**Kick-off: 1U CubeSat with reaction wheels and a companion satellite**

The university's space club needs a small satellite that students can build, test and fly. It is a 1U CubeSat that tries small reaction wheels about three axes, photographs the Earth, logs its temperatures and releases a femtosatellite that we also design. We build two a year: one to qualify, one to fly. This is a premium product for its size, because nobody can mend it in orbit.

**Pod and standard**
- CubeSat Design Specification, 1U: 100 ±0.1 mm across the rails, 113.5 ±0.1 mm long; rails at least 8.5 mm wide, edges R1; end faces at least 6.5 mm square.
- Stowed, nothing more than 6.5 mm beyond the rail planes. Mass up to 1.33 kg, centre of mass within 20 mm of the middle.
- It shares the pod with two others of up to 1.33 kg, in any place. Launch load is 42 g.
- It stays electrically dead in the pod, and on the bench until we choose otherwise.

**Mission**
- Wheels run up to 12,900 rpm. The satellite absorbs the kick of releasing its companion within ten seconds.
- The companion weighs under 100 g, stays off until released, then radios its temperature at 437 MHz.
- Radio links at 145.8 and 437 MHz, with antennas that open in orbit.
- One failed release actuator must not keep an antenna or the companion aboard.
- Temperatures from all six faces, the battery and the boards.
- A 7.4 V supply, and 2 W from the sun whichever face is lit.
- Working range −20 to 60 °C.

**Workshop**
Our shop has plain machine tools, and students assemble with hand tools. They must be able to open the sides, charge and reprogram without taking the satellite apart. Processes and suppliers are open.

# The design

## What the launch and the release ask

Two neighbours at 42 g press on four rails: 2 × 1.33 kg × 412 m/s² / 4 = 274 N each. The companion comes to about 97 g, so it pushes on its latch with 40 N, plus up to 5 N from the pusher and its springs: 45 N.

In orbit the hard case is the release. The companion leaves from one end of the cube, well off the centre of mass, and turns the satellite as it goes.

## Where the companion sits

| Option | Result |
|---|---|
| Broadside through an end plate | Guides it over only its 15.5 mm thickness, across a length of 83.5 mm, so it can cock and jam |
| Through a side, at mid-height | Hardly any kick, but a 19 mm bay splits the boards, whose connectors bridge 10 mm |
| Through the back, at the bottom | Costs one cell and keeps the stack whole, but kicks the satellite |

I take the third and make a wheel absorb the kick.

## A frame that opens

A one-piece frame would hold its size easily but close off the inside. I use two rings on four M3 rods, side panels hung on dowels, and rails screwed over the panel edges. The price is a chain of five layers: 1.2 + 1.5 + 94.6 + 1.5 + 1.2 = 100 mm. Each is milled to ±0.02 mm, which uses the whole ±0.1 mm.

A rail is an angle of 18.75 mm². A countersunk screw hole takes 3.0 mm² of that, so the stress is 274 / 15.7 = 17 MPa. Below the screws the satellite's own weight joins in: 3 × 1.33 × 412 / 4 / 15.7 = 26 MPa, against 240 MPa yield. The screws on its two legs stand at 30 and 27 mm from the middle, because at one height they would meet in the corner. A 2 mm pad roofs the angle's top, so a neighbour's foot and switch plunger find a full face. Feet on the bottom plate fill the lower ends.

## Ejector and latch

The spring gives 1.6 N, falling to 0.6 N over 11 mm: 12 mJ, or √(2 × 0.012 / 0.097) = 0.5 m/s. The payload then coasts out. Its folded whip presses on the lid all the way, and that friction slows it.

A melted line could hold the payload directly, but it would carry 45 N peaks, and any creep would let the payload rattle. So a gate bars the mouth and a steel bolt locks it. With the load at mid-span, the gate's 5 × 3 mm section sees 23 N × 28.3 mm / 7.5 mm³ = 87 MPa, against 240 MPa yield. A tongue under a keeper lets the gate rise 0.1 mm; the bolt bites 2.3 mm.

Two polyethylene lines only hold the bolt up against its 6.2 N spring. An 11.5 N take-up spring of 1.4 N/mm allows (11.5 − 6.2) / 1.4 = 3.8 mm of creep before the bolt stirs. Both lines cross two heaters, and either heater melts both.

## Three wheels, one of them larger

The three switches touching the pusher add up to 7 mJ. At worst the payload leaves at about 0.6 m/s, some 39 mm below the satellite's own centre of mass: 0.097 × 0.6 × 0.039 = 2.3 mN m s about X.

The motors have no speed sensors and their drivers read back-EMF, so the wheels stay between 3,500 and 12,900 rpm, a band of 984 rad/s.

| Brass cup, 10 mm long | Inertia | Stored over the band |
|---|---|---|
| 17.74 mm across | 0.59 kg mm² | 0.6 mN m s |
| 25 mm across | 3.0 kg mm² | 3.0 mN m s |

The X wheel is the larger; Y and Z keep the small cup. Set to one end of its band before the release, the X wheel takes up the kick at 0.74 mN m in 2.3 / 0.74 = 3.1 s. An 8,700 rpm/V motor on 7.4 V has speed to spare. At launch the X wheel and motor pull 15 N on a 2 mm bracket: 15 × 16 / 10.1 = 24 MPa in its foot, across the screw holes, against at least 160 MPa yield. Two torque rods and an air coil unload the wheels later.

The board under wheels and battery is 2.4 mm thick, 3.4 times as stiff as the 1.6 mm of the others. I estimate its first mode at 320 Hz, against the wheels' 215 Hz; the shaker must confirm it.

## Two antennas that fold

Both are 0.1 mm spring-steel tapes, which need no hinge or motor. The 437 MHz tape runs 177 mm beyond its feed screw, near the 172 mm quarter wave. That is too long to lie straight under the bottom plate, so it coils in a cassette there. Its inner turn of about R9 strains it 0.05 / 9 = 0.56%, under the 0.7% from which hard strip returns. The 145.8 MHz tape is 116 mm long with a loading coil, and folds over two R12 saddles. One line over two heaters ties both. This stowage costs the bottom face one cell.

## Power, and staying dead

Two 1.8 Ah cells in series give 7.4 V and 13 Wh. A mat between them warms them from the panels for charging in the cold. Three transistors in series cut the supply bus behind the charger: one for the safety pin and one for each of two foot switches. The plungers stand 45 mm from the middle each way, 1.5 mm inside the smallest standard pad.

## Materials and processes at two a year

Nothing here repays a die or mould.

| Pieces | Material | Process and what it asks |
|---|---|---|
| Rails | 6061-T6 | Milled with pad, hard anodised; legs cut under by the coating's growth |
| Rings, feet, bay, gate, battery box, payload case | 6061-T6 | Milled; inside corners rounded for the cutter |
| Side panels | 6061-T6 | Laser-cut from 2 mm, faced to 1.5 mm |
| End plates, lids of bay and payload | 6061-T6 | Laser-cut; 0.3 mm play at plate edges |
| Wheel brackets | 5052-H32 | Laser-cut, one bend of R2 |
| Flywheels | Brass C360 | Turned |
| Bolt, plungers | Stainless 303 | Turned |
| Tapes | Spring steel 301 | Sheared, punched, formed, silver-plated |
| Pusher, tape holders, saddle | Acetal | Milled |
| Boards | FR4 | Etched |

Solar cells, motors, battery cells, torquers, camera, microswitches, connectors and fasteners are bought.

## Leads, assembly and service

Each side's leads lie in a hairpin in a corner shaft, so the panel can be held 45 mm off while it is plugged in. Assembly runs upward from the bottom plate: feet, rods, long tape, ejector with lower ring, boards, wheels and battery, upper ring, top plate. Payload and gate follow, then side panels and rails. The lines are tied last. Hand tools do for all of it, with a soldering iron, a vice for the pressed pins, and a rig to balance the flywheels on their motors. Charging and programming sockets open through the back panel. Lifting the top plate means taking the rails off first.

## Verdict on each target

| Target | Verdict |
|---|---|
| 100 and 113.5 mm, ±0.1 | Width met on paper; no slack across the rails. Length not shown: each rail is one 113.5 mm piece, but its length and its screw holes' height still need tolerances that keep all four ends within ±0.1 mm |
| Rail width, edges, end faces | Met: 8.5 mm, R1; a full 6.5 mm square above; below, foot and rail end give 56 mm² against 42, though the foot's corners are rounded |
| 6.5 mm beyond the rails | Met: 6.3 mm at the safety pin's knob, 6.2 mm at the gate's spring once it is out |
| 1.33 kg; centre of mass | About 1.2 kg and 2 mm off by estimate; to be weighed |
| 42 g with two neighbours | Rails, gate and bracket hold by calculation; the whole to be shaken |
| Dead in pod and on bench | Met for all loads: two foot switches in the pod, the safety pin on the bench. Missed for the charging circuit, which in the model is still connected to the battery, with no cut-off: before the model is released, it needs a cut-off between the two that opens with the same switches and pin, and closes for the charging plug. Its losses have to be worked out |
| Wheels to 12,900 rpm, kick in ten seconds | 3.1 s by calculation; to be tested |
| Companion under 100 g, off until released | About 97 g by estimate, to be weighed; two switches in series keep it off |
| Two radio links, companion's beacon | To be tuned and tested; the companion has no temperature sensor in the model yet, and its board needs one |
| Earth pictures | 640 × 480 camera behind the back panel; to be tested |
| One failed release actuator | Met in layout for a heater or its switch; that one heater melts its lines alone, cold and in vacuum, is to be tested. Each pair shares one lead and supply; the club is to say whether these must be doubled too |
| Temperatures | Met: the nine sensors on leads read the six faces, battery, bay and frame but no board, so each of the four stack boards has one of its own soldered to it |
| 7.4 V | Met: 2 × 3.7 V in series |
| 2 W from any face | Missed: four faces carry 2 W of cells, but behind the blocking diodes a pair's 4.7 V is 4.4 V, which leaves 1.9 W; back and bottom carry 1 W, less their step-ups' losses, as bay and tapes take the other cells' places. Question to the club, to be answered before any panel is cut: will 1.9 W and a little under 1 W do, or is a folding panel worth one more release? |
| −20 to 60 °C | To be tested |
| Opening, charging, reprogramming | Met, but a side comes off only with its two rails, and back and left need their lines retied |
| Cost | Not costed |

Three weak spots remain. A foot that stands proud of its rail would load the thin bottom plate, and one that stands back leaves only the rail's 18.75 mm² in contact, so the feet must be milled slightly short and shimmed level. Whip friction could slow the payload to an estimated 0.35 m/s; it must be measured on the finished lid. Acetal, the silicone under the cells and the battery's foam must each be shown to keep the CubeSat outgassing limits before flight, by published figures for the grade or by a test.

design.py (build123d, millimetres) builds the pieces and their assembly, and ends with product, the parts list, where each made piece names the folder of its shop programs. Its other words: bodies: what moves as one, the first standing still; joins: how the copies of a body hold; joints: a tree, each at 0 in the pose drawn; after: joints that move first; holds_by: the pair that keeps a setting, or hand, or load; stops: copies that meet at the end of a range; followers: pushed along until they touch; springs: their two ends; cables: drawn only; order: each copy with the way it comes from, and how far; show: about six seconds of the product at work; stands: false if it is held, hung or bolted down; comes_out: pulls right out; limbs: a latch, tab or flap that bends as part of its piece; yearly: how many are made in a year; spec: the ratings, loads, sizes and flows of such a product; aside: pushed off its place meanwhile; drives: what moves each axis; balances: it walks, flies, swims or balances; tolerances: datums, sizes and fits that matter, by piece. Part 1 of 4:

FILE: design.py
"""1U CubeSat with three reaction wheels, two tape antennas and a femtosatellite in its bay."""

import math

from build123d import *


# ---- Envelope. Heights count from the rails' lower ends.
SIZE, LENGTH = 100, 113.5  # CubeSat Design Specification, 1U
MID = LENGTH / 2
RAIL_W, RAIL_T, RAIL_R = 8.5, 1.2, 1  # running faces and edge to the CubeSat Design Specification
END_PAD, END_PAD_T, END_PAD_R = 7, 2, 3.5  # roofs the open angle at each rail's top: 6.5 square at least to the CubeSat Design Specification
RAIL_SCREW = SIZE / 2 - 4.5  # screws from the middle of a face
FRONT_SCREW, SIDE_SCREW = 30, 27  # above and below the middle; staggered so that they pass each other in the corner
SHEET, SEAM, CUT_SEAM = 1.5, 0.1, 0.3  # play beside milled faces, and beside laser-cut edges
# Across the rails lie the ring, two side panels and two legs: each is milled to +-0.02, which keeps the 100 +-0.1 at the worst
CLOSE_CUT, PANEL_STOCK, RAIL_COAT = 0.02, 2, 0.025  # the panels are faced from this sheet; the legs are cut thinner by what their anodise grows
SKIN = SIZE / 2 - RAIL_T  # outer faces of the side panels
ROOM = SKIN - SHEET  # their inner faces
END = 6.75  # rails stand so far beyond each end plate
DECK = END + SHEET  # inner face of the bottom plate
PANEL_H, PANEL_HOLE = LENGTH - 2 * (DECK + CUT_SEAM), 2
DOWEL_D, DOWEL_L, DOWEL_OUT, DOWEL_U, DOWEL_HOLE = 2, 4, 1.3, 22.5, 2.2  # each side panel hangs on two, behind its upper cell
PRESS = 0.02  # dowel holes are reamed so much under

# ---- Threads
PITCH = {1.6: 0.35, 2: 0.4, 3: 0.5}
CLEAR = {1.6: 1.8, 2: 2.4, 3: 3.4}
CLOSE = {2: 2.2}
CSK, CSK_HEAD, CSK_L = 3.6, 3, 6  # countersink to ISO 15065; head and length of the ISO 7046 M1.6 screws
CAP_HEAD = {1.6: 3, 2: 3.8}
NUT = {1.6: (3.2, 1.3), 2: (4, 1.6), 3: (5.5, 2.4)}  # across flats, height
CHEESE_HEAD, CHEESE_L = 1.4, 10  # ISO 1207 M2
INSERT_D, INSERT_L, INSERT_HOLE = 2.6, 3, 4.5  # heat-set, M1.6
WASHER_D, WASHER_T = 7, 0.5
LEAD_IN = 0.3

# ---- Solar cells
CELL_W, CELL_H, CROP_W, CROP_H = 76, 42, 16, 15
STRIP = 14  # bare metal between a pair
PAD_T, GLASS_T, CELL_T, CELL_RIM = 0.5, 2, 0.4, 0.6
CELL_LINES, CELL_LINE_PITCH = 3, 10
LEAD_U, LEAD_V, LEAD_D = 33, 15, 2.5  # way for a cell's leads, from the middle of the face
BUSH, HARNESS_BUSH, BUSH_PLAY, BUSH_LIP = (2.4, 1.6, 4), (4.9, 4, 6.5), 0.1, 0.5  # outside, bore and flange; one lines each hole that a lead passes
HARNESS_D = HARNESS_BUSH[0] + BUSH_PLAY

# ---- Stack
ROD_X, ROD_Y, ROD_L, ROD_Z = 42.5, 14.5, 110, 2.25
RODS = [(sx * ROD_X, sy * ROD_Y) for sx in (1, -1) for sy in (1, -1)]
SPACER_D, END_GAP, LOW_GAP, BOARD_GAP = 6, 20, 3, 10
BOARD_X, BOARD_Y, BOARD_T, BOARD_HOLE = 46.5, 44.5, 1.6, 3.2
CORNER, NOTCH_X, NOTCH_Y = 31, 36.5, 10  # cable ways at the boards' corners and between the rods
SERVICE_X, SERVICE_Z = (-16.5, -2.5), (47.5, 59)  # window in the back panel for the charging and programming sockets
POWER_NOTCH = 33  # room for the short tape's feed
WHEEL_BOARD_T = 2.4  # it carries battery and wheels
RING_T, RING_BAR, RING_BLOCK, RING_H, RING_R = 3.8, 3, 9, 7.5, 1.6
ROD_LUG, BAY_LUG = 4, 3
RING_TAP = 4.2
RING_Z = DECK + END_GAP + RING_T  # the lower ring's face toward the boards
DOWEL_V = MID - RING_Z + RING_T / 2
LEVEL = {name: RING_Z + LOW_GAP + k * (BOARD_T + BOARD_GAP) for k, name in enumerate(("radio", "computer", "power", "wheel"))}
THICK = dict.fromkeys(LEVEL, BOARD_T) | {"wheel": WHEEL_BOARD_T}
BOARD_TOP = {name: z + THICK[name] for name, z in LEVEL.items()}
BUS_WAYS, BUS_PITCH, BUS_Y, BUS_H, BUS_HOLE = 16, 2.54, -38, 8.5, 1
BUS_PIN, BUS_SEAT, BUS_TAIL, BUS_LONG_TAIL = 0.64, 2, 3, 9

# ---- Magnetic torquers on the computer board
TORQUER_L, TORQUER_W, TORQUER_PITCH, TORQUER_TAP, TORQUER_LUG = 54, 7, 48, 4, (1.2, 2, 0.3)
TORQUERS = {"x": (-3, 24, 0), "y": (28, 0, -90)}  # middle, and the way it lies
AIR_COIL, AIR_COIL_BAND, AIR_COIL_AT = (54, 48, 3), 5, (-3, -4)

# ---- Microswitch with a long-stroke button; its origin lies between the mounting holes
SWITCH_L, SWITCH_H, SWITCH_T, SWITCH_BELOW, SWITCH_PITCH, SWITCH_HOLE = 12.8, 6.5, 5.3, 1.5, 6.5, 2.05
BUTTON_X, BUTTON_D, BUTTON_L, BUTTON_FREE = 4.2, 2.2, 3.8, 8.2
SWITCH_PRESS, SWITCH_TRAVEL = 2, 3  # as it is held, and to its stop; it changes over at 0.8 +-0.3
SWITCH_PRESSED = BUTTON_FREE - SWITCH_PRESS
SWITCH_TAGS, SWITCH_TAG_L = 5.08, 3.5

# ---- Feet, drawn for the corner at +x +y
FOOT_IN, FOOT_FLANGE, FOOT_BOSS = SIZE / 2 - RAIL_W, 4, 2.5
FOOT_PLAY = 0.6  # to the rail: more than foot, plate and ring can float together
FOOT_SCREWS = [(39.2, 40.5), (43, 31)]  # their flange stands 2.4 clear of the bottom cell's glass
PLUNGER_AT, PLUNGER_STROKE = 45, SWITCH_PRESS  # plungers and separation springs stand 1.5 inside a neighbour's smallest end pad, 6.5 square to the CubeSat Design Specification
PLUNGER_TRAVEL = PLUNGER_STROKE + 0.25  # it can sink below the rails' ends, so the pod never stands on it
PLUNGER_TIP, PLUNGER_COLLAR, PLUNGER_GUIDE, PLUNGER_STEM, PLUNGER_TOP = 2.45, 3.7, 2.8, 2, 9
FOOT_GUIDE, FOOT_BORE, FOOT_FLOOR, COLLAR_T = 2.5, 4, 1.2, 0.8
PLUNGER_SPRING = dict(wire=0.3, outer=3.6, active_coils=4, free_length=6, fitted_length=END - FOOT_FLOOR - COLLAR_T)
COLUMN_H, COLUMN_T, COLUMN_END = 11, 4.6, 46.5
COLUMN_FACE, COLUMN_SWITCH_Y, COLUMN_SWITCH_Z = 41.5, 40.5, PLUNGER_TOP + BUTTON_FREE - DECK
SWITCH_DOWEL_L, HEAD_NOTCH = 10, 5  # a dowel and a screw hold the switch; the screw's head lies in a notch of the side panel, under the rail
KICKER_L, KICKER_PIN, KICKER_STROKE = 12, 1, 1  # separation spring

# ---- Femtosatellite
FEMTO_W, FEMTO_L, FEMTO_H, FEMTO_R = 49.5, 83.5, 15.5, 3
FEMTO_WALL, FEMTO_FLOOR, FEMTO_BOSS = 3, 2.8, 2.5
FEMTO_RIM = FEMTO_H - SHEET
FEMTO_SCREWS = [(sx * 20, sy * 37) for sx in (1, -1) for sy in (1, -1)]
FEMTO_LEDGE, FEMTO_SHELF = 5, 9  # seats of its switches and its board
FEMTO_SWITCHES = [(side * 8.5, -FEMTO_L / 2 + SWITCH_PRESSED) for side in (-1, 1)]
FEMTO_BOARD, FEMTO_BOARD_Y, FEMTO_TONGUE = (42, 54, 1), 5, (33, 38)  # the tongue's width and front edge
FEMTO_PORT, FEMTO_PORT_W = (-7, 34.5), 8  # service socket: charges the cell, and its plug keeps the beacon off
FEMTO_POSTS = [(sx * 18.5, FEMTO_BOARD_Y + sy * 23) for sx in (1, -1) for sy in (1, -1)]
FEMTO_CELL, FEMTO_CELL_Y = (41.5, 30, 5), 4
POCKET_R, RIM_TAP, POST_TAP = 1.6, 5.3, 3.8

# ---- Bay and ejector
BAY_PLAY, BAY_FLOOR, BAY_WALL, BAY_R, LID_T = 0.5, 2, 4, 2.2, 1
BAY_TOP = DECK + END_GAP - LID_T
BAY_H = FEMTO_H + BAY_PLAY + BAY_FLOOR
BAY_Z = BAY_TOP - BAY_H
CHANNEL = FEMTO_W / 2 + BAY_PLAY
ARM_T, ARM_L, PUSHER_WEB, PUSHER_STROKE, PUSHER_PLAY = 2, 12, 2, 11, 0.2
BAY_X = CHANNEL + ARM_T + BAY_WALL
BAY_REAR, WALL_REAR, LEDGE_Y, LEDGE_H = -47, -42.5, -37, 5
BAY_SCREWS = [(sx * (BAY_X - BAY_WALL / 2), sy * 39.5) for sx in (1, -1) for sy in (1, -1)]
BAY_TAP = 6
POST_W, POST_T = 12, 3
FEMTO_FRONT, FEMTO_TRAVEL = 50.5, 85
FEMTO_REAR = FEMTO_FRONT - FEMTO_L
FEMTO_Z = BAY_Z + BAY_FLOOR + SEAM
SPRING_Z = FEMTO_Z + FEMTO_H / 2
SHOULDER_Y = FEMTO_REAR + ARM_L + PUSHER_STROKE
# 1.6 to 0.6 N: with the three switches' springs it gives 0.65 m/s at most, a kick of 2.3 mN m s about x
EJECTOR_SPRING = dict(wire=0.45, outer=7.5, active_coils=11, free_length=26, fitted_length=FEMTO_REAR - PUSHER_WEB - BAY_REAR - POST_T)
SPRING_PIN_D, SPRING_PIN_L, SPIGOT_D = 6, 8, 6.2
SPIGOT_L = FEMTO_REAR - PUSHER_WEB - BAY_REAR - SPRING_PIN_L - SEAM
EXIT_SWITCH = (16, FEMTO_REAR - PUSHER_WEB - SWITCH_PRESSED)
KEY_AT, KEY_D, KEY_L, KEY_HOLE = (19, 3.5), 3, 3, 3.4  # the pusher's peg, from the payload's middle and underside: it goes in one way only
LOADING_AT, LOADING_HOLE, LOADING_DEEP = (20, 45.75), 2.1, 4  # a 2 mm pin from below holds the payload home while the gate is shut and tied

# ---- The beacon's whip: a torsion spring whose coil is its loading coil. It lies in the lid until it is out of the bay
WHIP_AT, WHIP_WIRE, WHIP_R, WHIP_PITCH, WHIP_ROOT, WHIP_L = (6.3, 34.5, 12.9), 0.4, 1.75, 0.7, 4, 72
WHIP_FOLD, WHIP_SLOT, WHIP_ROOM, WHIP_HOLE = 90, 1.6, 1, 0.6
WHIP_RISE = math.degrees(math.asin((BAY_TOP - FEMTO_Z - WHIP_AT[2] - WHIP_R - WHIP_WIRE / 2) / WHIP_L))  # its tip bears on the bay's lid
WHIP_TURN = 9 * 360 + WHIP_FOLD - WHIP_RISE
WHIP_H = WHIP_PITCH * WHIP_TURN / 360

# ---- Latch gate and its bolt
PIVOT, PIVOT_D, PIVOT_L, PIVOT_HEAD, PIVOT_PLAY = (-29.5, 52.6), 4, 10, 3, 0.1
GATE_H, GATE_EYE, GATE_T, GATE_ROOT, GATE_RAMP, GATE_OPEN = 5, 3.5, 3, 9, 8, 135
HUB_D, HUB_H = 5.8, PIVOT_L - 2 * SEAM  # the gate's hub fills the pivot's shoulder, and carries the spring
TONGUE_W, TONGUE_IN, TONGUE_PLAY = 5.2, 2, 0.5  # the gate's tip reaches under a keeper in the bay's wall, and can rise only a seam
HINGE_X, HINGE_WALL, HINGE_Y, HINGE_H = -39.5, -37.5, 44, 7
GATE_Z = BAY_Z + HINGE_H + SEAM
LATCH_H = 6.3  # lower than the hinge's lug, so the parted line can't jam under the gate
KEEPER_Y, KEEPER_H = SKIN - TONGUE_IN - TONGUE_PLAY, HINGE_H + GATE_H + 2 * SEAM
BOLT_AT, BOLT_EYE, BOLT_BITE, BOLT_TRAVEL = ((CHANNEL + BAY_X) / 2, PIVOT[1]), 3.3, 2.3, 2.8
BOLT_SEAT, BOLT_GUIDE, BOLT_PLAY, BOLT_SOCKET, BOLT_HEAD_L, BOLT_L, BOLT_BORE = 4, 3, 0.09, 4.2, 4.5, 17.5, 1.2
BOLT_TOP = GATE_Z + BOLT_BITE
BOLT_FLOOR = BOLT_TOP - BOLT_HEAD_L - BOLT_TRAVEL - BAY_Z
CLIP_BORE, CLIP_D, CLIP_T, CLIP_GAP, CLIP_PLAY, CLIP_END = 2.3, 6, 0.6, 1.94, 0.05, 2.4  # DIN 6799 2.3, and the shank beyond its groove
CLIP_Z = BOLT_TOP - BOLT_L + CLIP_END
KNOT_HOLE, KNOT_EASE = 1, 0.2  # across that shank; every mouth that the lines pass is chamfered
BOLT_SPRING = dict(wire=0.5, outer=5.2, active_coils=5, free_length=11, fitted_length=round(BAY_Z - CLIP_Z - CLIP_T, 2))
# Two polyethylene lines, knotted apart, hold the bolt up against its spring's 6.2 N; either does it alone, and they take none of the payload's load
# A take-up spring pulls them with 11.5 N, so they can slip or creep 3.8 before the bolt stirs, and 6.8 before it lets go
LINE_D, LINE_PITCH, LINE_HOLE, LINE_Z = 0.3, 0.4, 2, 36.5
TAKE_UP = (0.55, 3.2, 23.5, 29)  # wire, outside, body, and eye to eye, as stretched
TIE_POST_D, TIE_POST_L, ANCHOR_X = 3, 5, -38.7
TIE_POSTS = [(BOLT_AT[0] - (TIE_POST_D + LINE_D) / 2, LINE_Z - (TIE_POST_D + LINE_D) / 2), (ANCHOR_X, LINE_Z)]
PIN_D, STOP_PIN_L, GATE_PIN_L = 3, 16, 12
GATE_PIN = (7, 0.7)  # from the pivot
STOP_PIN = tuple(Vector(5, GATE_EYE + PIN_D / 2).rotate(Axis.Z, GATE_OPEN))[:2]
COIL_WIRE, COIL_R, COIL_PITCH, COIL_LEG, COIL_FREE = 0.4, 3.4, 0.7, 6.5, 160
COIL_FROM, COIL_TO = (math.degrees(math.atan2(y, x) - math.acos((COIL_R + (COIL_WIRE + PIN_D) / 2) / math.hypot(x, y)) * way) - 90 for (x, y), way in ((STOP_PIN, 1), (GATE_PIN, -1)))  # headings of its legs
COIL_TURN = 5 * 360 + COIL_FROM - COIL_TO
COIL_H = COIL_PITCH * COIL_TURN / 360

# ---- Reaction wheels
MOTOR_D, MOTOR_H, MOTOR_BASE_T, MOTOR_STATOR, MOTOR_PCD, MOTOR_SHAFT = 14, 11.4, 2.5, 11, 9, 1.5
WHEEL_D, WHEEL_L, WHEEL_WEB, WHEEL_BORE, WHEEL_SEAT, WHEEL_TAPER = 17.74, 10, 2, 14.05, 9, 1.6
WHEEL_PCD, WHEEL_HOLE, WHEEL_EYE = 5, 2.1, 1.6
LARGE_WHEEL_D = 25  # on x: it stores 3 mN m s over its band of speed, and so takes the ejector's kick
BRACKET_W, BRACKET_H, BRACKET_FOOT, BRACKET_AXIS, BRACKET_T, BRACKET_R, BRACKET_CORNER = 20, 25, 15, 17, 2, 2, 2
BRACKET_HOLES = [(10.5, 7), (10.5, -7)]
BRACKETS = {"x": (-35.5, -18, 0), "y": (-15, 40, -90)}  # back of the upright, and the way it faces
WHEEL_Z_AT, MOTOR_RELIEF = (-14, 6), 4
BOARD_SCREW_L, CAPTIVE_D, CAPTIVE_T = 5, 5, 0.6  # ISO 10644 M2: the captive washer keeps the tip inside the upright motor's base, clear of its windings

# ---- Battery
BATTERY, BATTERY_AT, WRAP_T = (51.5, 34, 10), (17.5, 0), 0.1
FOAM_FREE, FOAM_T = 1.5, 1  # as cut, and squeezed by a third
TRAY_W, TRAY_L, TRAY_WALL, TRAY_H, TRAY_END, TRAY_SLOT = 35, 54, 1.5, 13.2, 5, 8
TRAY_SCREWS = [(sx * 10, sy * (TRAY_L + TRAY_END) / 2) for sx in (1, -1) for sy in (1, -1)]
TRAY_TAP = 6.5
FOAM_W, FOAM_L = 26, 38  # the pads under and over the two cells, and the heating mat between them
THERMISTOR, THERMISTOR_Y = (3, 4, 0.5), 19.3  # between the two cells

# ---- Tape antennas: a clamped root, then (radius, degrees) of sag, and a straight tip
TAPE_W, TAPE_T = 4.5, 0.1  # stowed it is strained 0.56%, of the 0.7% that the hard strip springs back from
TAG_D, TAG_L, TAG_T = 3.6, 3.9, 0.3
TAPE_HOLES, TAPE_FLAT, SLEEVE_L, SLEEVE_WALL = (3.5, 7.5), 1, 28, 0.25
SHORT_TAPE = dict(root=44.5, sag=[(190, 14)], tip=25)
LONG_TAPE = dict(root=19.5, sag=[(20, 53), (167, 39)], tip=32)
SLEEVE_ON = 26
TIP_HOLE, TIP_HOLE_IN = 1, 2  # in the short tape, under its sleeve, for the tie

# ---- Stowage
# The short tape is drawn over two saddles, down the left face and under the bottom plate, clear of the cells and 4.7 beyond the rails at most; the long one is rolled up on edge in a cassette.
# Its coil of three turns, 19.2 across and 5 high over the sleeve, lies between a floor and a lid, with 0.2 of play; wall, post and its own root hold its back.
# One line runs from the short tape's tip over both heaters, behind the post, round the coil's front and to a spring that keeps it at 2.5 N; floor and lid stand out as lips on both sides of it.
SADDLE_X, SADDLE_R = -42, 12  # both arcs
SHORT_ROOT, HOLDER_END, HOLDER_W, HOLDER_H, NOSE_X, NOSE_W = -33.5, -33, 17, 6.5, -52, 5
HOLDER_SCREW, HOLDER_DROP, HOLDER_TAP = 6, 4, 5.3
TAPE_WINDOW = (7, -6.8, 1.5)  # wide, from, to
SADDLE_ENDS, SADDLE_W, SADDLE_H = (-51.5, -38), 12, 5.25
SADDLE_SCREWS = [(-41, side * 3.8) for side in (1, -1)]
CUP_R, CUP_WALL, CUP_LIP, CUP_FLOOR, CUP_LID = 9.6, 1.5, 1, 0.9, 0.3
CUP_ROOM = TAPE_W + 2 * (SLEEVE_WALL + SEAM)
CUP_H = CUP_ROOM + CUP_FLOOR
LONG_ROOT, LONG_Y, LONG_Z = 26, 10, END - CUP_LID - CUP_ROOM / 2
CUP_AT, CUP_SIDE = (LONG_ROOT + LONG_TAPE["root"], LONG_Y + TAPE_T / 2 - CUP_R), LONG_Y - TAPE_T / 2
CUP_NOTCH = (CELL_W / 2 + 0.8, 0.8 - STRIP / 2)  # round the corner of the bottom cell
CUP_PLAN = [(24.5, CUP_SIDE), (24.5, -1.3), (35.5, CUP_NOTCH[1]), (CUP_AT[0], CUP_NOTCH[1]), (CUP_AT[0], CUP_SIDE)]  # the line passes along its slanted side
CUP_WALL_ENDS, CUP_POST = (37.4, 40), (40.6, 44.5)  # all end short of the coil's middle, so it is free as soon as it stirs
CUP_SCREWS = [(27, 1.2), (32.5, 0)]
TIE_STUD, TIE_SPRING, TIE_HEADING = (10, 18), (0.35, 2.8, 9, 14.5), -12  # the spring's wire, outside, body, and eye to eye, slack; it stands level with the coil's middle

# ---- Antenna feeds
LOADING_COIL, LOADING_COIL_AT, LOADING_LUG, LOADING_STUD = (5, 9), (-38, 5.7), (1.2, 4.5), 4  # across and high; the lugs' length and height
COAX_HOLE = (36.8, 10.9)
SCREEN_STUDS = {"left": (0, 4.4), "bottom": (-34.5, 5)}  # each lead's braid is bonded to the panel at the tape's root; from the middle of the face

# ---- Release boards, camera and safety pin
RELEASE, RELEASE_V = (60, 15, 1), -1  # the line runs along v = 0
RELEASE_HOLES, RELEASE_PADS, RELEASE_PAD_CIRCLE = [(27, -5), (-27, 4)], (-26.5, -3.5), 3.1
HEATER_U, HEATER_SPAN, HEATER_D, HEATER_L, HEATER_WIRE, HEATER_UP = (19, 23), 5, 1.2, 1.6, 0.16, 1.2
EYE_U, EYE_SPAN, EYE_WIRE, EYE_HOLE, EYE_DIP = (15.5, 26.5), 1.8, 0.5, 0.6, 0.3  # the eyes hold the line so far below the heaters' crowns
LINE_UP = HEATER_UP + (HEATER_D + LINE_D) / 2
GATE_RELEASE_X, TAPE_RELEASE_X = -5.5, -7.3
CAMERA_AT, CAMERA_W, CAMERA_H, CAMERA_T, CAMERA_SCREW = (12, 50), 24, 15, 1.2, 9.5
CAMERA_DEEP, CAMERA_BARREL, CAMERA_LENS = 8, 10, 8
SAFETY_AT, TAG_HOLE = (-25.5, 52), 2
JACK_BODY, JACK_NECK, JACK_NECK_L, JACK_BORE = (9, 10.5, 10), 6, 4.5, 3.6
PLUG_D, PLUG_L, PLUG_TIP, PLUG_WAIST, KNOB_D, KNOB_L = 3.5, 14, 3, 2.5, 7, 4.5  # 3.5 mm jack plug, IEC 60603-11
SENSOR_D, SENSOR_T, SENSOR_LEGS, SENSOR_U, SENSOR_V = 4.6, 3.6, 2.5, 39, -9
CHIP, CHIP_LEGS = (4.9, 3.9, 1.6), (0.42, 6, 0.2)  # SO-8: its body, and a pair of legs from tip to tip
BOARD_SENSORS = {"radio": (0, 0), "computer": (0, 0), "power": (0, 0), "wheel": (-32, 17)}  # on top of each board

# ---- Service sockets: angled pin sockets without a latch, their mouths flush with the skin, so a plug is held and drawn by its body
PIN_SOCKETS = {"PIN5": (5, 2.54, 8.5, 10, 1), "PIN6": (6, 2, 6.35, 7.6, 0.8)}  # ways, pitch, body, from tails to mouth, and the board's holes
KEY_WAY = 1  # counted from 0; it is blanked, so a plug goes in one way only

# ---- Sockets: board, kind, x, y, the way the mouth turns from -y, and 1 on top or -1 underneath
EDGE, SLOT = CORNER - 3.5, 38
SOCKETS = {
    "front": ("power", "GH6", SLOT, -EDGE, 0, 1),
    "right": ("power", "GH6", EDGE, SLOT, 90, 1),
    "back": ("power", "GH6", -SLOT, EDGE, 180, 1),
    "left": ("power", "GH6", -EDGE, -SLOT, 270, 1),
    "top": ("power", "GH6", EDGE, -SLOT, 90, 1),
    "bottom": ("power", "GH6", -EDGE, SLOT, 270, 1),
    "battery": ("power", "PH4", 38.7, 25.6, 180, 1),
    "separation 1": ("power", "GH2", 40, EDGE, 180, -1),
    "separation 2": ("power", "GH2", -40, -EDGE, 0, -1),
    "safety": ("power", "GH2", -40, EDGE, 180, -1),
    "battery heat": ("power", "GH4", EDGE, SLOT, 90, -1),
    "charging": ("power", "PIN5", sum(SERVICE_X) / 2, SKIN - PIN_SOCKETS["PIN5"][3], 180, -1),
    "programming": ("computer", "PIN6", sum(SERVICE_X) / 2, SKIN - PIN_SOCKETS["PIN6"][3], 180, 1),
    "camera": ("computer", "GH4", SLOT, EDGE, 180, 1),
    "gate release": ("computer", "GH6", -SLOT, EDGE, 180, 1),
    "tape release": ("computer", "GH6", -EDGE, -SLOT, 270, 1),
    "exit": ("computer", "GH2", 35, -EDGE, 0, 1),
    "bay sensor": ("computer", "GH2", 42.5, -EDGE, 0, 1),
    "frame sensor": ("computer", "GH2", -SLOT, -EDGE, 0, 1),
    "wheel x": ("wheel", "GH6", -29.5, 7.5, 0, 1),
    "wheel y": ("wheel", "GH6", -33, 26, 180, 1),
    "wheel z": ("wheel", "GH6", -11, -17, 180, 1),
    "battery sensor": ("wheel", "GH2", -12, -25, 0, 1),
    "short tape": ("radio", "MMCX", -30, 6, 270, 1),
    "long tape": ("radio", "UFL", 31, -5, 90, 1),
}
SOCKET_SIZE = {  # wide, behind, ahead, high, plug
    "GH2": (5.75, 1.6, 2.45, 4.25, 2), "GH4": (8.25, 1.6, 2.45, 4.25, 2), "GH6": (10.75, 1.6, 2.45, 4.25, 2), "PH4": (11.9, 3.2, 4.4, 5.5, 2.5), "UFL": (2.6, 1.3, 1.3, 2.5, 2), "MMCX": (4, 2.5, 2.5, 4, 6),
    "SH4 open": (6, 1.7, 2.55, 2.9, 0)}

UP, DOWN = (Align.CENTER, Align.CENTER, Align.MIN), (Align.CENTER, Align.CENTER, Align.MAX)


# ======== Features that many pieces share
def bore(d, depth, lead_in=0):
    """A round hole, down from each place in hand."""
    Cylinder(d / 2, depth, align=DOWN, mode=Mode.SUBTRACT)
    if lead_in:
        Cone(d / 2, d / 2 + lead_in, lead_in, align=DOWN, mode=Mode.SUBTRACT)


def tapped(d, depth):
    """A blind thread, drilled three pitches deeper."""
    bore(d, depth)
    bore(d - PITCH[d], depth + 3 * PITCH[d])


def countersunk(depth, d=CLEAR[1.6]):
    bore(d, depth, (CSK - d) / 2)


def on(z, points):
    return Locations(*[(x, y, z) for x, y in points])


def span(x0, x1, y0, y1, radius=0, mode=Mode.ADD):
    """A rectangle by its sides."""
    with Locations(((x0 + x1) / 2, (y0 + y1) / 2)):
        if radius:
            RectangleRounded(abs(x1 - x0), abs(y1 - y0), radius, mode=mode)
        else:
            Rectangle(abs(x1 - x0), abs(y1 - y0), mode=mode)


def rounded(face, hollow, proud=0):
    """The outline with its sharp inside corners rounded for a cutter, and its outside corners too."""
    for radius, inside in ((hollow, True), (proud, False)):
        corners = []
        for vertex in face.vertices():
            at = Vector(vertex)
            ways = [e.tangent_at(0) if (e @ 0 - at).length < 1e-5 else -e.tangent_at(1) for e in face.edges() if min((e @ 0 - at).length, (e @ 1 - at).length) < 1e-5]
            if len(ways) == 2 and (ways[0] + ways[1]).length > 0.1 and face.is_inside(at + (ways[0] + ways[1]).normalized() * 0.02) != inside:
                corners.append(vertex)
        if radius and corners:
            face = face.fillet_2d(radius, corners)
    return face


# ======== Frame
def make_rail():
    """An angle with its outer edge on the z axis and its legs toward -x and -y; a neighbour's foot and plunger bear on the pad at its top."""
    with BuildPart() as rail:
        with BuildSketch() as section:
            span(-RAIL_W, 0, -RAIL_W, 0)
            fillet(section.vertices().sort_by_distance((0, 0, 0))[0], RAIL_R)
            span(-RAIL_W, -RAIL_T, -RAIL_W, -RAIL_T, mode=Mode.SUBTRACT)
        extrude(amount=MID, both=True)
        with BuildSketch(Plane.XY.offset(MID)):
            span(-END_PAD, -RAIL_T, -END_PAD, -RAIL_T)
        extrude(amount=-END_PAD_T)
        fillet(rail.edges().sort_by_distance((-RAIL_T, -END_PAD / 2, MID - END_PAD_T))[0], END_PAD_R)
        for way in (1, -1):
            with Locations(Plane((RAIL_SCREW - SIZE / 2, 0, way * FRONT_SCREW), z_dir=(0, 1, 0)), Plane((0, RAIL_SCREW - SIZE / 2, way * SIDE_SCREW), z_dir=(1, 0, 0))):
                countersunk(RAIL_T, PANEL_HOLE)
    return rail.part


def make_mirrored_rail():
    """For the other two corners: its legs run toward +x and -y."""
    with BuildPart() as rail:
        add(make_rail())
        mirror(about=Plane.YZ, mode=Mode.REPLACE)
    return rail.part


RING_THREADS = [hole for sx in (1, -1) for sy in (1, -1) for hole in (
    Plane((sx * RAIL_SCREW, sy * ROOM, FRONT_SCREW - MID + RING_Z), z_dir=(0, sy, 0)),
    Plane((sx * ROOM, sy * RAIL_SCREW, SIDE_SCREW - MID + RING_Z), z_dir=(sx, 0, 0)))]
RING_DOWELS = [Plane(Vector(side * DOWEL_U, -ROOM, RING_T / 2).rotate(Axis.Z, 90 * k), z_dir=Vector(0, -1, 0).rotate(Axis.Z, 90 * k)) for k in range(4) for side in (1, -1)]


def make_frame_ring():
    """Sits on the rods and carries panels and rails at its corner blocks"""
    inner, block = ROOM - RING_BAR, ROOM - RING_BLOCK
    with BuildSketch() as plan:
        Rectangle(2 * ROOM, 2 * ROOM)
        Polygon(*[p for k in range(4) for p in (Vector(inner, block).rotate(Axis.Z, 90 * k), Vector(block, inner).rotate(Axis.Z, 90 * k))], align=None, mode=Mode.SUBTRACT)
        for x, y in RODS:
            span(x, math.copysign(ROOM, x), y - ROD_LUG, y + ROD_LUG)
        for x, y in BAY_SCREWS:
            span(x - BAY_LUG, x + BAY_LUG, y, math.copysign(ROOM, y))
        with Locations(*RODS):
            Circle(ROD_LUG)
        with Locations(*BAY_SCREWS):
            Circle(BAY_LUG)
    outline = rounded(plan.face(), RING_R)
    with BuildPart() as ring:
        extrude(outline, RING_H, dir=(0, 0, 1))
        with BuildSketch(Plane.XY.offset(RING_T)):
            Rectangle(2 * block, 2 * ROOM)
            Rectangle(2 * ROOM, 2 * block)
        extrude(amount=RING_H, mode=Mode.SUBTRACT)
        with on(RING_T, RODS):
            bore(BOARD_HOLE, RING_T)
        with on(RING_T, BAY_SCREWS):
            bore(CLEAR[2], RING_T)
        with Locations(*RING_THREADS):
            tapped(1.6, RING_TAP)
        with Locations(*RING_DOWELS):
            bore(DOWEL_D - PRESS, RING_BAR)
    return ring.part


# ======== Panels: the inner face lies on z = 0, and x runs to the right as seen from outside
def lead_holes(*sides):
    with Locations(*[(LEAD_U, side * LEAD_V) for side in sides]):
        Circle(LEAD_D / 2, mode=Mode.SUBTRACT)


def dowel_holes():
    with Locations((DOWEL_U, DOWEL_V)):
        Circle(DOWEL_HOLE / 2, mode=Mode.SUBTRACT)
    with Locations((-DOWEL_U, DOWEL_V)):
        SlotCenterToCenter(1, DOWEL_HOLE, mode=Mode.SUBTRACT)


def wide_panel():
    Rectangle(2 * (SKIN - CUT_SEAM), PANEL_H)
    with GridLocations(2 * RAIL_SCREW, 2 * FRONT_SCREW, 2, 2):
        Circle(PANEL_HOLE / 2, mode=Mode.SUBTRACT)
    dowel_holes()


def narrow_panel():
    Rectangle(2 * (ROOM - CUT_SEAM), PANEL_H)
    with GridLocations(2 * ROOM, 2 * SIDE_SCREW, 2, 2):
        SlotCenterToCenter(2 * (ROOM - RAIL_SCREW), PANEL_HOLE, mode=Mode.SUBTRACT)  # open slots for the rail screws
    head = DECK + COLUMN_SWITCH_Z - MID
    span(FOOT_IN, SIZE / 2, head - HEAD_NOTCH / 2, head + HEAD_NOTCH / 2, 1, Mode.SUBTRACT)  # for the separation switch's screw
    dowel_holes()


def end_plate(*cells):
    RectangleRounded(2 * (SKIN - CUT_SEAM), 2 * (SKIN - CUT_SEAM), 0.5)
    with Locations(*RODS):
        Circle(CLEAR[3] / 2, mode=Mode.SUBTRACT)
    lead_holes(*cells)


def make_front_panel():
    with BuildPart() as panel:
        with BuildSketch():
            wide_panel()
            lead_holes(1, -1)
        extrude(amount=SHEET)
    return panel.part


def make_right_panel():
    with BuildPart() as panel:
        with BuildSketch():
            narrow_panel()
            lead_holes(1, -1)
        extrude(amount=SHEET)
    return panel.part


LEFT_SINKS = [*((side * HOLDER_SCREW, -HOLDER_DROP) for side in (1, -1)), SCREEN_STUDS["left"]]


def make_left_panel():
    with BuildPart() as panel:
        with BuildSketch():
            narrow_panel()
            lead_holes(1, -1)
            span(-TAPE_WINDOW[0] / 2, TAPE_WINDOW[0] / 2, *TAPE_WINDOW[1:], 0.5, Mode.SUBTRACT)
        extrude(amount=SHEET)
        with on(SHEET, LEFT_SINKS):
            countersunk(SHEET)
    return panel.part


CAMERA_SINKS = [(side * CAMERA_SCREW - CAMERA_AT[0], CAMERA_AT[1] - MID) for side in (1, -1)]
GATE_RELEASE_SINKS = [(-GATE_RELEASE_X - u, LINE_Z - v - MID) for u, v in RELEASE_HOLES]
GATE_WIRES = (GATE_RELEASE_X + RELEASE_PADS[0], LINE_Z - RELEASE_PADS[1])


def make_back_panel():
    """Carries the bay's mouth, the camera, the safety socket, the service window and the gate's release board"""
    with BuildPart() as panel:
        with BuildSketch():
            wide_panel()
            lead_holes(1)
            span(-BAY_X - CUT_SEAM, CUT_SEAM - HINGE_X, -MID, BAY_TOP + CUT_SEAM - MID, mode=Mode.SUBTRACT)
            span(-PIVOT[0] - GATE_ROOT, CUT_SEAM - HINGE_X, -MID, BAY_Z + HINGE_H + PIVOT_L + PIVOT_HEAD + CUT_SEAM - MID, mode=Mode.SUBTRACT)  # it passes over the gate's pivot
            span(*(-x for x in SERVICE_X), *(z - MID for z in SERVICE_Z), 1, Mode.SUBTRACT)
            for (x, z), d in ((CAMERA_AT, CAMERA_LENS + 0.4), (SAFETY_AT, JACK_NECK + CUT_SEAM), (GATE_WIRES, HARNESS_D), *((at, CLOSE[2]) for at in TIE_POSTS)):
                with Locations((-x, z - MID)):
                    Circle(d / 2, mode=Mode.SUBTRACT)
        extrude(amount=SHEET)
        with on(SHEET, CAMERA_SINKS):
            countersunk(SHEET)
        with on(0, GATE_RELEASE_SINKS), Locations(Rot(180, 0, 0)):
            countersunk(SHEET)
    return panel.part


def make_top_plate():
    with BuildPart() as plate:
        with BuildSketch():
            end_plate(1, -1)
        extrude(amount=SHEET)
    return plate.part


BOTTOM_INNER_SINKS = [(-x, y) for x, y in (*((TAPE_RELEASE_X + u, -v) for u, v in RELEASE_HOLES), *CUP_SCREWS, TIE_STUD)]
BOTTOM_OUTER_SINKS = [SCREEN_STUDS["bottom"]]
TAPE_WIRES = (TAPE_RELEASE_X + RELEASE_PADS[0], -RELEASE_PADS[1])


def make_bottom_plate():
    """Carries the feet, one cell, the long tape, the lower saddle and the tapes' release board"""
    with BuildPart() as plate:
        with BuildSketch():
            end_plate(-1)
            for sx, sy in ((1, 1), (1, -1), (-1, 1), (-1, -1)):
                with Locations(*[(sx * x, sy * y) for x, y in FOOT_SCREWS]):
                    Circle(CLOSE[2] / 2, mode=Mode.SUBTRACT)
                with Locations((sx * PLUNGER_AT, sy * PLUNGER_AT)):
                    Circle((CLEAR[3] if sx == sy else CLEAR[2]) / 2, mode=Mode.SUBTRACT)
            for (x, y), d in (*((at, CLEAR[1.6]) for at in SADDLE_SCREWS), (COAX_HOLE, LEAD_D), (TAPE_WIRES, HARNESS_D), (LOADING_AT, CLEAR[3])):
                with Locations((-x, y)):
                    Circle(d / 2, mode=Mode.SUBTRACT)
        extrude(amount=SHEET)
        with on(0, BOTTOM_INNER_SINKS), Locations(Rot(180, 0, 0)):
            countersunk(SHEET)
        with on(SHEET, BOTTOM_OUTER_SINKS):
            countersunk(SHEET)
    return plate.part


# ======== Solar cells: the long edge lies on the x axis
def cell_outline(rim=0):
    half, top = CELL_W / 2, CELL_H
    with BuildSketch() as outline:
        Polygon((-half, 0), (half, 0), (half, top - CROP_H), (half - CROP_W, top), (CROP_W - half, top), (-half, top - CROP_H), align=None)
        if rim:
            offset(amount=-rim, kind=Kind.INTERSECTION)
        fillet(outline.vertices(), 0.6)
    return outline.sketch


def cell_layer(thickness):
    with BuildPart() as layer:
        extrude(cell_outline(), thickness)
        with Locations((LEAD_U, LEAD_V - STRIP / 2, thickness)):
            bore(LEAD_D, thickness)
    return layer.part


def make_cell_pad():
    return cell_layer(PAD_T)


def make_cell_backing():
    return cell_layer(GLASS_T)


def make_solar_cell():
    with BuildPart() as cell:
        extrude(cell_outline(CELL_RIM), CELL_T)
        with Locations((0, CELL_H / 2, CELL_T)), GridLocations(0, CELL_LINE_PITCH, 1, CELL_LINES):
            Box(CELL_W, 0.3, 0.1, align=DOWN, mode=Mode.SUBTRACT)  # collector lines
    return cell.part


# ======== Feet: the plunger's axis is the z axis, and z = 0 is level with the rails' ends
def foot_screws(hand):
    return [(hand * (x - PLUNGER_AT), y - PLUNGER_AT) for x, y in FOOT_SCREWS]


def foot_blank(hand):
    """The end pad in the rail's angle and the flange that screws it to the bottom plate"""
    near, far = FOOT_IN - PLUNGER_AT, SKIN - FOOT_PLAY - PLUNGER_AT
    with BuildPart() as foot:
        with BuildSketch():
            span(hand * near, hand * far, near, far, 1)
        extrude(amount=END)
        with BuildSketch(Plane.XY.offset(END - FOOT_FLANGE)):
            (ax, ay), (bx, by) = foot_screws(hand)
            Polygon((hand * near, 1.5), (ax - hand * FOOT_BOSS, ay + 1), (ax - hand * FOOT_BOSS, ay - FOOT_BOSS + 0.5), (bx - hand * FOOT_BOSS, ay - 5),
                    (bx - hand * FOOT_BOSS, by - FOOT_BOSS), (bx + hand * FOOT_BOSS, by - FOOT_BOSS), (bx + hand * FOOT_BOSS, near - 3), (hand * (far - 1), near), align=None)
        extrude(amount=FOOT_FLANGE, dir=(0, 0, 1))
        with on(END, foot_screws(hand)):
            bore(2, FOOT_FLANGE)
    return foot.part


def make_switch_foot():
    with BuildPart() as foot:
        add(foot_blank(1))
        with Locations((0, 0, END)):
            bore(FOOT_BORE, END - FOOT_FLOOR, LEAD_IN)
            bore(FOOT_GUIDE, END)
    return foot.part


def make_spring_foot():
    with BuildPart() as foot:
        add(foot_blank(-1))
        with Locations((0, 0, END)):
            bore(3, END)
    return foot.part


PLUNGER_PROFILE = [  # radius and height, from the stem's end to the tip
    (PLUNGER_STEM / 2 - SEAM, PLUNGER_TOP), (PLUNGER_STEM / 2, PLUNGER_TOP - SEAM), (PLUNGER_STEM / 2, END - PLUNGER_TRAVEL),
    (PLUNGER_GUIDE / 2, END - PLUNGER_TRAVEL), (PLUNGER_GUIDE / 2, FOOT_FLOOR + COLLAR_T), (PLUNGER_COLLAR / 2, FOOT_FLOOR + COLLAR_T),
    (PLUNGER_COLLAR / 2, FOOT_FLOOR), (PLUNGER_TIP / 2, FOOT_FLOOR), (PLUNGER_TIP / 2, LEAD_IN - PLUNGER_STROKE), (PLUNGER_TIP / 2 - LEAD_IN, -PLUNGER_STROKE)]


def turned(profile):
    with BuildPart() as piece:
        with BuildSketch(Plane.XZ):
            Polygon((0, profile[0][1]), *profile, (0, profile[-1][1]), align=None)
        revolve(axis=Axis.Z)
    return piece.part


def make_switch_plunger():
    """The pod's floor pushes it in flush; the guide's shoulder halts it before the switch does"""
    return turned(PLUNGER_PROFILE)


def coil_spring(spring):
    with BuildPart() as coil:
        Cylinder(spring["outer"] / 2, spring["fitted_length"], align=UP)
        Hole(spring["outer"] / 2 - spring["wire"])
    return coil.part


def make_plunger_spring():
    return coil_spring(PLUNGER_SPRING)


COLUMN_THREAD, COLUMN_DOWEL = [Plane((COLUMN_FACE - PLUNGER_AT, COLUMN_SWITCH_Y - PLUNGER_AT + side * SWITCH_PITCH / 2, COLUMN_SWITCH_Z), z_dir=(1, 0, 0)) for side in (1, -1)]


def make_switch_column():
    """Stands on the bottom plate and holds the separation switch over its plunger"""
    face, (x, y) = COLUMN_FACE - PLUNGER_AT, foot_screws(1)[1]
    with BuildSketch() as plan:
        span(face - COLUMN_T, face, y - FOOT_BOSS, COLUMN_END - PLUNGER_AT)
        span(face, x + FOOT_BOSS, y - FOOT_BOSS, y + FOOT_BOSS)
        with Locations((face + 1, y + FOOT_BOSS + 1)):
            Circle(1.6, mode=Mode.SUBTRACT)  # relief for the switch's corner
    with BuildPart() as column:
        extrude(plan.sketch, COLUMN_H)
        with on(COLUMN_H, foot_screws(1)):
            bore(CLEAR[2], COLUMN_H)
        with Locations(COLUMN_THREAD):
            bore(2, COLUMN_T)
        with Locations(COLUMN_DOWEL):
            bore(DOWEL_D - PRESS, COLUMN_T)
    return column.part


# ======== Bay: z = 0 is its underside, x and y are the satellite's
def switch_holes(x, y):
    return [(x + side * SWITCH_PITCH / 2, y) for side in (1, -1)]


STOP_PIN_AT = (PIVOT[0] + STOP_PIN[0], PIVOT[1] + STOP_PIN[1])
SPRING_SEAT = Plane((0, BAY_REAR, SPRING_Z - BAY_Z), z_dir=(0, -1, 0))

def make_bay():
    """An open channel with shoulders for the pusher, a post for its spring, lugs for the gate and its bolt, and a keeper over the gate's tip"""
    wide = CHANNEL + ARM_T
    with BuildSketch() as plan:
        span(-BAY_X, BAY_X, BAY_REAR, SKIN)
        span(HINGE_X, -CHANNEL, HINGE_Y, PIVOT[1] + GATE_EYE)
        span(CHANNEL, BAY_X, SKIN, BOLT_AT[1] + BOLT_EYE)
    with BuildPart() as bay:
        extrude(rounded(plan.face(), BAY_R, 1), BAY_H, dir=(0, 0, 1))
        with BuildSketch(Plane.XY.offset(HINGE_H)):
            span(-SIZE, 0, SKIN, SIZE)
            span(-SIZE, HINGE_WALL, 0, SIZE)
        extrude(amount=BAY_H, mode=Mode.SUBTRACT)
        with BuildSketch(Plane.XY.offset(LATCH_H)):
            span(0, SIZE, SKIN, SIZE)
        extrude(amount=BAY_H, mode=Mode.SUBTRACT)
        with BuildSketch(Plane.XY.offset(LATCH_H)):
            span(0, SIZE, KEEPER_Y, SIZE)
        extrude(amount=KEEPER_H - LATCH_H, mode=Mode.SUBTRACT)
        with BuildSketch(Plane.XY.offset(LEDGE_H)):
            span(-SIZE, SIZE, -SIZE, WALL_REAR)
            span(-wide, wide, WALL_REAR, FEMTO_REAR)
            span(-POST_W / 2, POST_W / 2, -SIZE, BAY_REAR + POST_T, mode=Mode.SUBTRACT)
        extrude(amount=BAY_H, mode=Mode.SUBTRACT)
        with BuildSketch(Plane.XY.offset(BAY_FLOOR)):
            span(-wide, wide, LEDGE_Y, SHOULDER_Y, BAY_R)
            span(-CHANNEL, CHANNEL, FEMTO_REAR, SIZE)
            span(-wide, wide, SHOULDER_Y - BAY_R, SHOULDER_Y)
            with Locations((wide, SHOULDER_Y - BAY_R), (-wide, SHOULDER_Y - BAY_R)):
                Circle(BAY_R)  # reliefs that leave the shoulders flat
        extrude(amount=BAY_H, mode=Mode.SUBTRACT)
        with on(BAY_H, BAY_SCREWS):
            tapped(2, BAY_TAP)
        with on(LEDGE_H, switch_holes(*EXIT_SWITCH)):
            bore(2, LEDGE_H)
        for at, high, d, lead_in in ((PIVOT, HINGE_H, 3, 0), (STOP_PIN_AT, HINGE_H, PIN_D - PRESS, LEAD_IN), (BOLT_AT, LATCH_H, BOLT_GUIDE, 0), (LOADING_AT, BAY_FLOOR, LOADING_HOLE, 0)):
            with on(high, [at]):
                bore(d, high, lead_in)
        with on(LATCH_H, [BOLT_AT]):
            bore(BOLT_SEAT, LATCH_H - BOLT_FLOOR, LEAD_IN)
        with Locations(SPRING_SEAT):
            bore(SPRING_PIN_D - PRESS, POST_T, LEAD_IN)
    return bay.part


def make_bay_lid():
    """Roofs the channel and holds the whip down, clamped between bay and ring"""
    with BuildPart() as lid:
        with BuildSketch():
            span(-BAY_X - CUT_SEAM, BAY_X + CUT_SEAM, BAY_REAR, ROOM - CUT_SEAM, 1)
            with Locations(*BAY_SCREWS):
                Circle(CLEAR[2] / 2, mode=Mode.SUBTRACT)
            with GridLocations(0, 30, 1, 2):
                RectangleRounded(18, 22, 4, mode=Mode.SUBTRACT)
        extrude(amount=LID_T)
    return lid.part


PUSHER_X = CHANNEL + ARM_T - PUSHER_PLAY
PUSHER_KEY = (-KEY_AT[0], KEY_AT[1] - FEMTO_H / 2)


def make_pusher():
    """Its face lies on z = 0; the arms guide it and halt at the bay's shoulders"""
    with BuildPart() as pusher:
        with Locations((0, 0, -PUSHER_WEB)):
            Box(2 * PUSHER_X, FEMTO_H, PUSHER_WEB + ARM_L, align=UP)
            fillet(pusher.edges().filter_by(Axis.Z), 0.4)
            Cylinder(SPIGOT_D / 2, SPIGOT_L, align=DOWN)
        chamfer(pusher.edges().group_by(Axis.Z)[0], LEAD_IN)
        Box(2 * (PUSHER_X - ARM_T), FEMTO_H, ARM_L, align=UP, mode=Mode.SUBTRACT)
        with Locations(PUSHER_KEY):
            Cylinder(KEY_D / 2, KEY_L, align=UP)
        chamfer(pusher.edges().filter_by(GeomType.CIRCLE).filter_by_position(Axis.Z, KEY_L, KEY_L), LEAD_IN)
    return pusher.part


def make_ejector_spring():
    return coil_spring(EJECTOR_SPRING)


GATE_LATCH = (BOLT_AT[0] - PIVOT[0], 0)


def make_gate():
    """Bars the bay's mouth; the pivot is the z axis, and the bolt enters its tip from below"""
    face, end = FEMTO_FRONT - PIVOT[1], GATE_LATCH[0]
    with BuildSketch() as plan:
        Circle(GATE_EYE)
        with Locations(GATE_LATCH):
            Circle(BOLT_EYE)
        Polygon((0, face), (end, face), (end, BOLT_EYE), (end - BOLT_EYE, BOLT_EYE), (end - BOLT_EYE - GATE_RAMP, face + GATE_T),
                (GATE_ROOT + GATE_RAMP, face + GATE_T), (GATE_ROOT, GATE_EYE), (0, GATE_EYE), align=None)
        span(end - TONGUE_W / 2, end + TONGUE_W / 2, SKIN - TONGUE_IN - PIVOT[1], 0, 0.5)
    with BuildPart() as gate:
        extrude(rounded(plan.face(), BAY_R), GATE_H, dir=(0, 0, 1))
        Cylinder(HUB_D / 2, HUB_H, align=UP)
        for at, d, high in (((0, 0), PIVOT_D + PIVOT_PLAY, HUB_H), (GATE_PIN, PIN_D - PRESS, GATE_H), (GATE_LATCH, LINE_HOLE, GATE_H)):
            with on(high, [at]):
                bore(d, high, LEAD_IN)
        with on(0, [GATE_LATCH]), Locations(Rot(180, 0, 0)):
            bore(BOLT_SOCKET, BOLT_BITE, LEAD_IN)
    return gate.part


BOLT_HEAD_R, BOLT_R = (BOLT_SEAT - BOLT_PLAY) / 2, (BOLT_GUIDE - BOLT_PLAY) / 2
BOLT_GROOVE = (CLIP_END - BOLT_L, CLIP_END + CLIP_T + CLIP_PLAY - BOLT_L)
BOLT_PROFILE = [  # radius and height, from the shank's end to the head's top
    (BOLT_R - SEAM, -BOLT_L), (BOLT_R, SEAM - BOLT_L), (BOLT_R, -BOLT_HEAD_L), (BOLT_HEAD_R, -BOLT_HEAD_L), (BOLT_HEAD_R, -LEAD_IN), (BOLT_HEAD_R - LEAD_IN, 0)]
KNOT_MOUTHS = [Plane((side * BOLT_R, 0, CLIP_END / 2 - BOLT_L), z_dir=(side, 0, 0)) for side in (1, -1)]


def make_latch_bolt():
    """Locks the gate in shear; the lines run down its bore, and each is knotted through one side of the cross hole"""
    with BuildPart() as bolt:
        add(turned(BOLT_PROFILE))
        with BuildSketch(Plane.XZ):
            span(CLIP_BORE / 2, BOLT_GUIDE, *BOLT_GROOVE)
        revolve(axis=Axis.Z, mode=Mode.SUBTRACT)
        with Locations(Plane.XY, Plane((0, 0, -BOLT_L), z_dir=(0, 0, -1))):
            bore(BOLT_BORE, BOLT_L, KNOT_EASE)
        with Locations(*KNOT_MOUTHS):
            bore(KNOT_HOLE, BOLT_R, KNOT_EASE)
    return bolt.part


def make_bolt_spring():
    return coil_spring(BOLT_SPRING)


def coil_leg(heading, z, way):
    """Where a leg of the gate's spring leaves the coil, and where it ends."""
    root = Vector(0, COIL_R, z).rotate(Axis.Z, heading)
    return root, root + Vector(way * COIL_LEG, 0, 0).rotate(Axis.Z, heading)


COIL_LEGS = [coil_leg(COIL_FROM, COIL_WIRE / 2, -1), coil_leg(COIL_TO, COIL_WIRE / 2 + COIL_H, 1)]


def make_gate_spring():
    """A torsion spring that shutting the gate winds tighter"""
    with BuildPart() as spring:
        Cylinder(COIL_R + COIL_WIRE / 2, COIL_H + COIL_WIRE, align=UP)
        Hole(COIL_R - COIL_WIRE / 2)
        for root, tip in COIL_LEGS:
            with Locations(Plane(root, z_dir=tip - root)):
                Cylinder(0.49 * COIL_WIRE, COIL_LEG, align=UP)
    return spring.part


# ======== Femtosatellite: z = 0 is its underside, and it leaves toward +y
FEMTO_SWITCH_HOLES = [hole for at in FEMTO_SWITCHES for hole in switch_holes(*at)]
FEMTO_LOADING = (LOADING_AT[0], LOADING_AT[1] - FEMTO_FRONT + FEMTO_L / 2)
KEY_SEAT = Plane((KEY_AT[0], -FEMTO_L / 2, KEY_AT[1]), z_dir=(0, -1, 0))


def make_femtosat_case():
    """A tray with a well for the cell, a ledge for two switches and posts for the board"""
    x, y = FEMTO_W / 2 - FEMTO_WALL, FEMTO_L / 2 - FEMTO_WALL
    with BuildSketch() as upper:
        Rectangle(2 * x, 2 * y)
        for bx, by in FEMTO_SCREWS:
            span(bx - math.copysign(FEMTO_BOSS, bx), 2 * bx, by - math.copysign(FEMTO_BOSS, by), 2 * by, 1.5, Mode.SUBTRACT)
    with BuildSketch() as lower:
        add(upper.sketch)
        for px, py in FEMTO_POSTS:
            span(px - math.copysign(FEMTO_BOSS, px), 2 * px, py - FEMTO_BOSS, py + FEMTO_BOSS if py < 0 else 2 * y, 1.5, Mode.SUBTRACT)
    ledge = FEMTO_SWITCHES[0][1] + 3
    with BuildSketch() as deepest:
        add(lower.sketch)
        span(-x, x, -y, ledge, mode=Mode.SUBTRACT)
    with BuildPart() as case:
        with BuildSketch():
            RectangleRounded(FEMTO_W, FEMTO_L, FEMTO_R)
        extrude(amount=FEMTO_RIM)
        for room, floor in ((upper, FEMTO_SHELF), (lower, FEMTO_LEDGE), (deepest, FEMTO_FLOOR)):
            extrude(Pos(0, 0, floor) * pocket(room.face()), FEMTO_H, dir=(0, 0, 1), mode=Mode.SUBTRACT)
        with Locations((0, -FEMTO_L / 2, FEMTO_LEDGE)):
            Box(2 * FEMTO_SWITCHES[1][0] + SWITCH_L + 1.2, 2 * FEMTO_WALL + 2, FEMTO_H, align=UP, mode=Mode.SUBTRACT)  # window for the switches
        with Locations((FEMTO_PORT[0], FEMTO_L / 2, FEMTO_SHELF)):
            Box(FEMTO_PORT_W, 2 * FEMTO_WALL + 2, FEMTO_H, align=UP, mode=Mode.SUBTRACT)  # and for the service plug
        with on(FEMTO_RIM, FEMTO_SCREWS):
            tapped(1.6, RIM_TAP)
        with on(FEMTO_SHELF, FEMTO_POSTS):
            tapped(1.6, POST_TAP)
        with on(FEMTO_LEDGE, FEMTO_SWITCH_HOLES):
            bore(2, FEMTO_LEDGE)
        with Locations(KEY_SEAT):
            bore(KEY_HOLE, KEY_L + 1, LEAD_IN)
        with on(0, [FEMTO_LOADING]), Locations(Rot(180, 0, 0)):
            bore(LOADING_HOLE, LOADING_DEEP)
    return case.part


def pocket(room):
    """The room's outline as a cutter leaves it."""
    return rounded(room, 0, POCKET_R)


def make_femtosat_lid():
    """Has a window over the whip's coil and a slot in which the whip lies"""
    (x, y, _), reach = WHIP_AT, WHIP_R + WHIP_WIRE / 2 + WHIP_ROOM
    with BuildPart() as lid:
        with BuildSketch():
            RectangleRounded(FEMTO_W, FEMTO_L, FEMTO_R)
            span(x - WHIP_ROOM, x + WHIP_H + WHIP_SLOT / 2, y - reach, y + reach, mode=Mode.SUBTRACT)
            span(x + WHIP_H - WHIP_SLOT / 2, x + WHIP_H + WHIP_SLOT / 2, y - WHIP_L - WHIP_ROOM, y, mode=Mode.SUBTRACT)
        extrude(amount=SHEET)
        with on(SHEET, FEMTO_SCREWS):
            countersunk(SHEET)
    return lid.part


WHIP_FOOT = Vector(0, WHIP_R, -WHIP_ROOT)


def make_whip():
    """The coil lies along x from the origin, and the short leg is soldered into the board"""
    with BuildPart() as whip:
        with Locations(Plane.YZ.offset(-WHIP_WIRE / 2)):
            Cylinder(WHIP_R + WHIP_WIRE / 2, WHIP_H + WHIP_WIRE, align=UP)
            Hole(WHIP_R - WHIP_WIRE / 2)
        with Locations(WHIP_FOOT):
            Cylinder(0.49 * WHIP_WIRE, WHIP_ROOT, align=UP)
        with Locations(Rot(-WHIP_RISE, 0, 0) * Pos(WHIP_H, 0, WHIP_R) * Rot(90, 0, 0)):
            Cylinder(0.49 * WHIP_WIRE, WHIP_L, align=UP)
    return whip.part


FEMTO_BOARD_HOLES = [(x, y - FEMTO_BOARD_Y) for x, y in FEMTO_POSTS]
WHIP_PAD = (WHIP_AT[0], WHIP_AT[1] + WHIP_R - FEMTO_BOARD_Y)


def make_femtosat_board():
    """Morse beacon, with a tongue for the whip and the service socket"""
    wide, long, thick = FEMTO_BOARD
    with BuildPart() as board:
        with BuildSketch() as plan:
            Rectangle(wide, long)
            span(-FEMTO_TONGUE[0] / 2, FEMTO_TONGUE[0] / 2, 0, FEMTO_TONGUE[1] - FEMTO_BOARD_Y)
            fillet(plan.vertices(), 1.5)
            with Locations(*FEMTO_BOARD_HOLES):
                Circle(CLEAR[1.6] / 2, mode=Mode.SUBTRACT)
            with Locations(WHIP_PAD):
                Circle(WHIP_HOLE / 2, mode=Mode.SUBTRACT)
        extrude(amount=thick)
    return board.part


# ======== Stack boards
BUS_PINS = [((k - (BUS_WAYS - 1) / 2) * BUS_PITCH, row * BUS_PITCH / 2) for k in range(BUS_WAYS) for row in (-1, 1)]


def board_outline(back, left):
    """One that stops short of the back has a tongue to the service window."""
    with BuildSketch() as plan:
        span(-CORNER, CORNER, -BOARD_Y, back)
        span(-BOARD_X, BOARD_X, -CORNER, CORNER)
        span(*SERVICE_X, 0, BOARD_Y)
        span(NOTCH_X, SIZE, -NOTCH_Y, NOTCH_Y, mode=Mode.SUBTRACT)
        span(-left, -SIZE, -NOTCH_Y, NOTCH_Y, mode=Mode.SUBTRACT)
        fillet(plan.vertices(), 1)
    return plan.sketch


def stack_board(back=BOARD_Y, left=NOTCH_X, thick=BOARD_T, holes=()):
    with BuildPart() as board:
        extrude(board_outline(back, left), thick)
        with on(thick, RODS):
            bore(BOARD_HOLE, thick)
        with on(thick, [(x, BUS_Y + y) for x, y in BUS_PINS]):
            bore(BUS_HOLE, thick)
        for at, d in holes:
            with on(thick, [at]):
                bore(d, thick)
    return board.part


def socket_ways(kind):
    ways, pitch = PIN_SOCKETS[kind][:2]
    return [(k - (ways - 1) / 2) * pitch for k in range(ways)]


def service_holes(name):
    _, kind, x, y, _, _ = SOCKETS[name]
    return [((x + u, y), PIN_SOCKETS[kind][4]) for u in socket_ways(kind)]


def make_radio_board():
    return stack_board()


TORQUER_PLACES = [Pos(x, y) * Rot(0, 0, turn) for x, y, turn in TORQUERS.values()]
TORQUER_ENDS = [(side * TORQUER_PITCH / 2, 0) for side in (1, -1)]
TORQUER_BOLTS = [tuple((place * Pos(*at)).position)[:2] for place in TORQUER_PLACES for at in TORQUER_ENDS]
TORQUER_LUGS = [(TORQUER_PITCH / 2 + side * 1.5, -(TORQUER_W + TORQUER_LUG[1]) / 2) for side in (1, -1)]
AIR_COIL_LUGS = [(side * 2, (AIR_COIL[1] - TORQUER_LUG[1]) / 2 - AIR_COIL_BAND) for side in (1, -1)]


def make_computer_board():
    """Stops short of camera and safety socket."""
    return stack_board(CORNER, holes=[*((at, CLOSE[2]) for at in TORQUER_BOLTS), *service_holes("programming")])


def make_power_board():
    return stack_board(left=POWER_NOTCH, holes=service_holes("charging"))
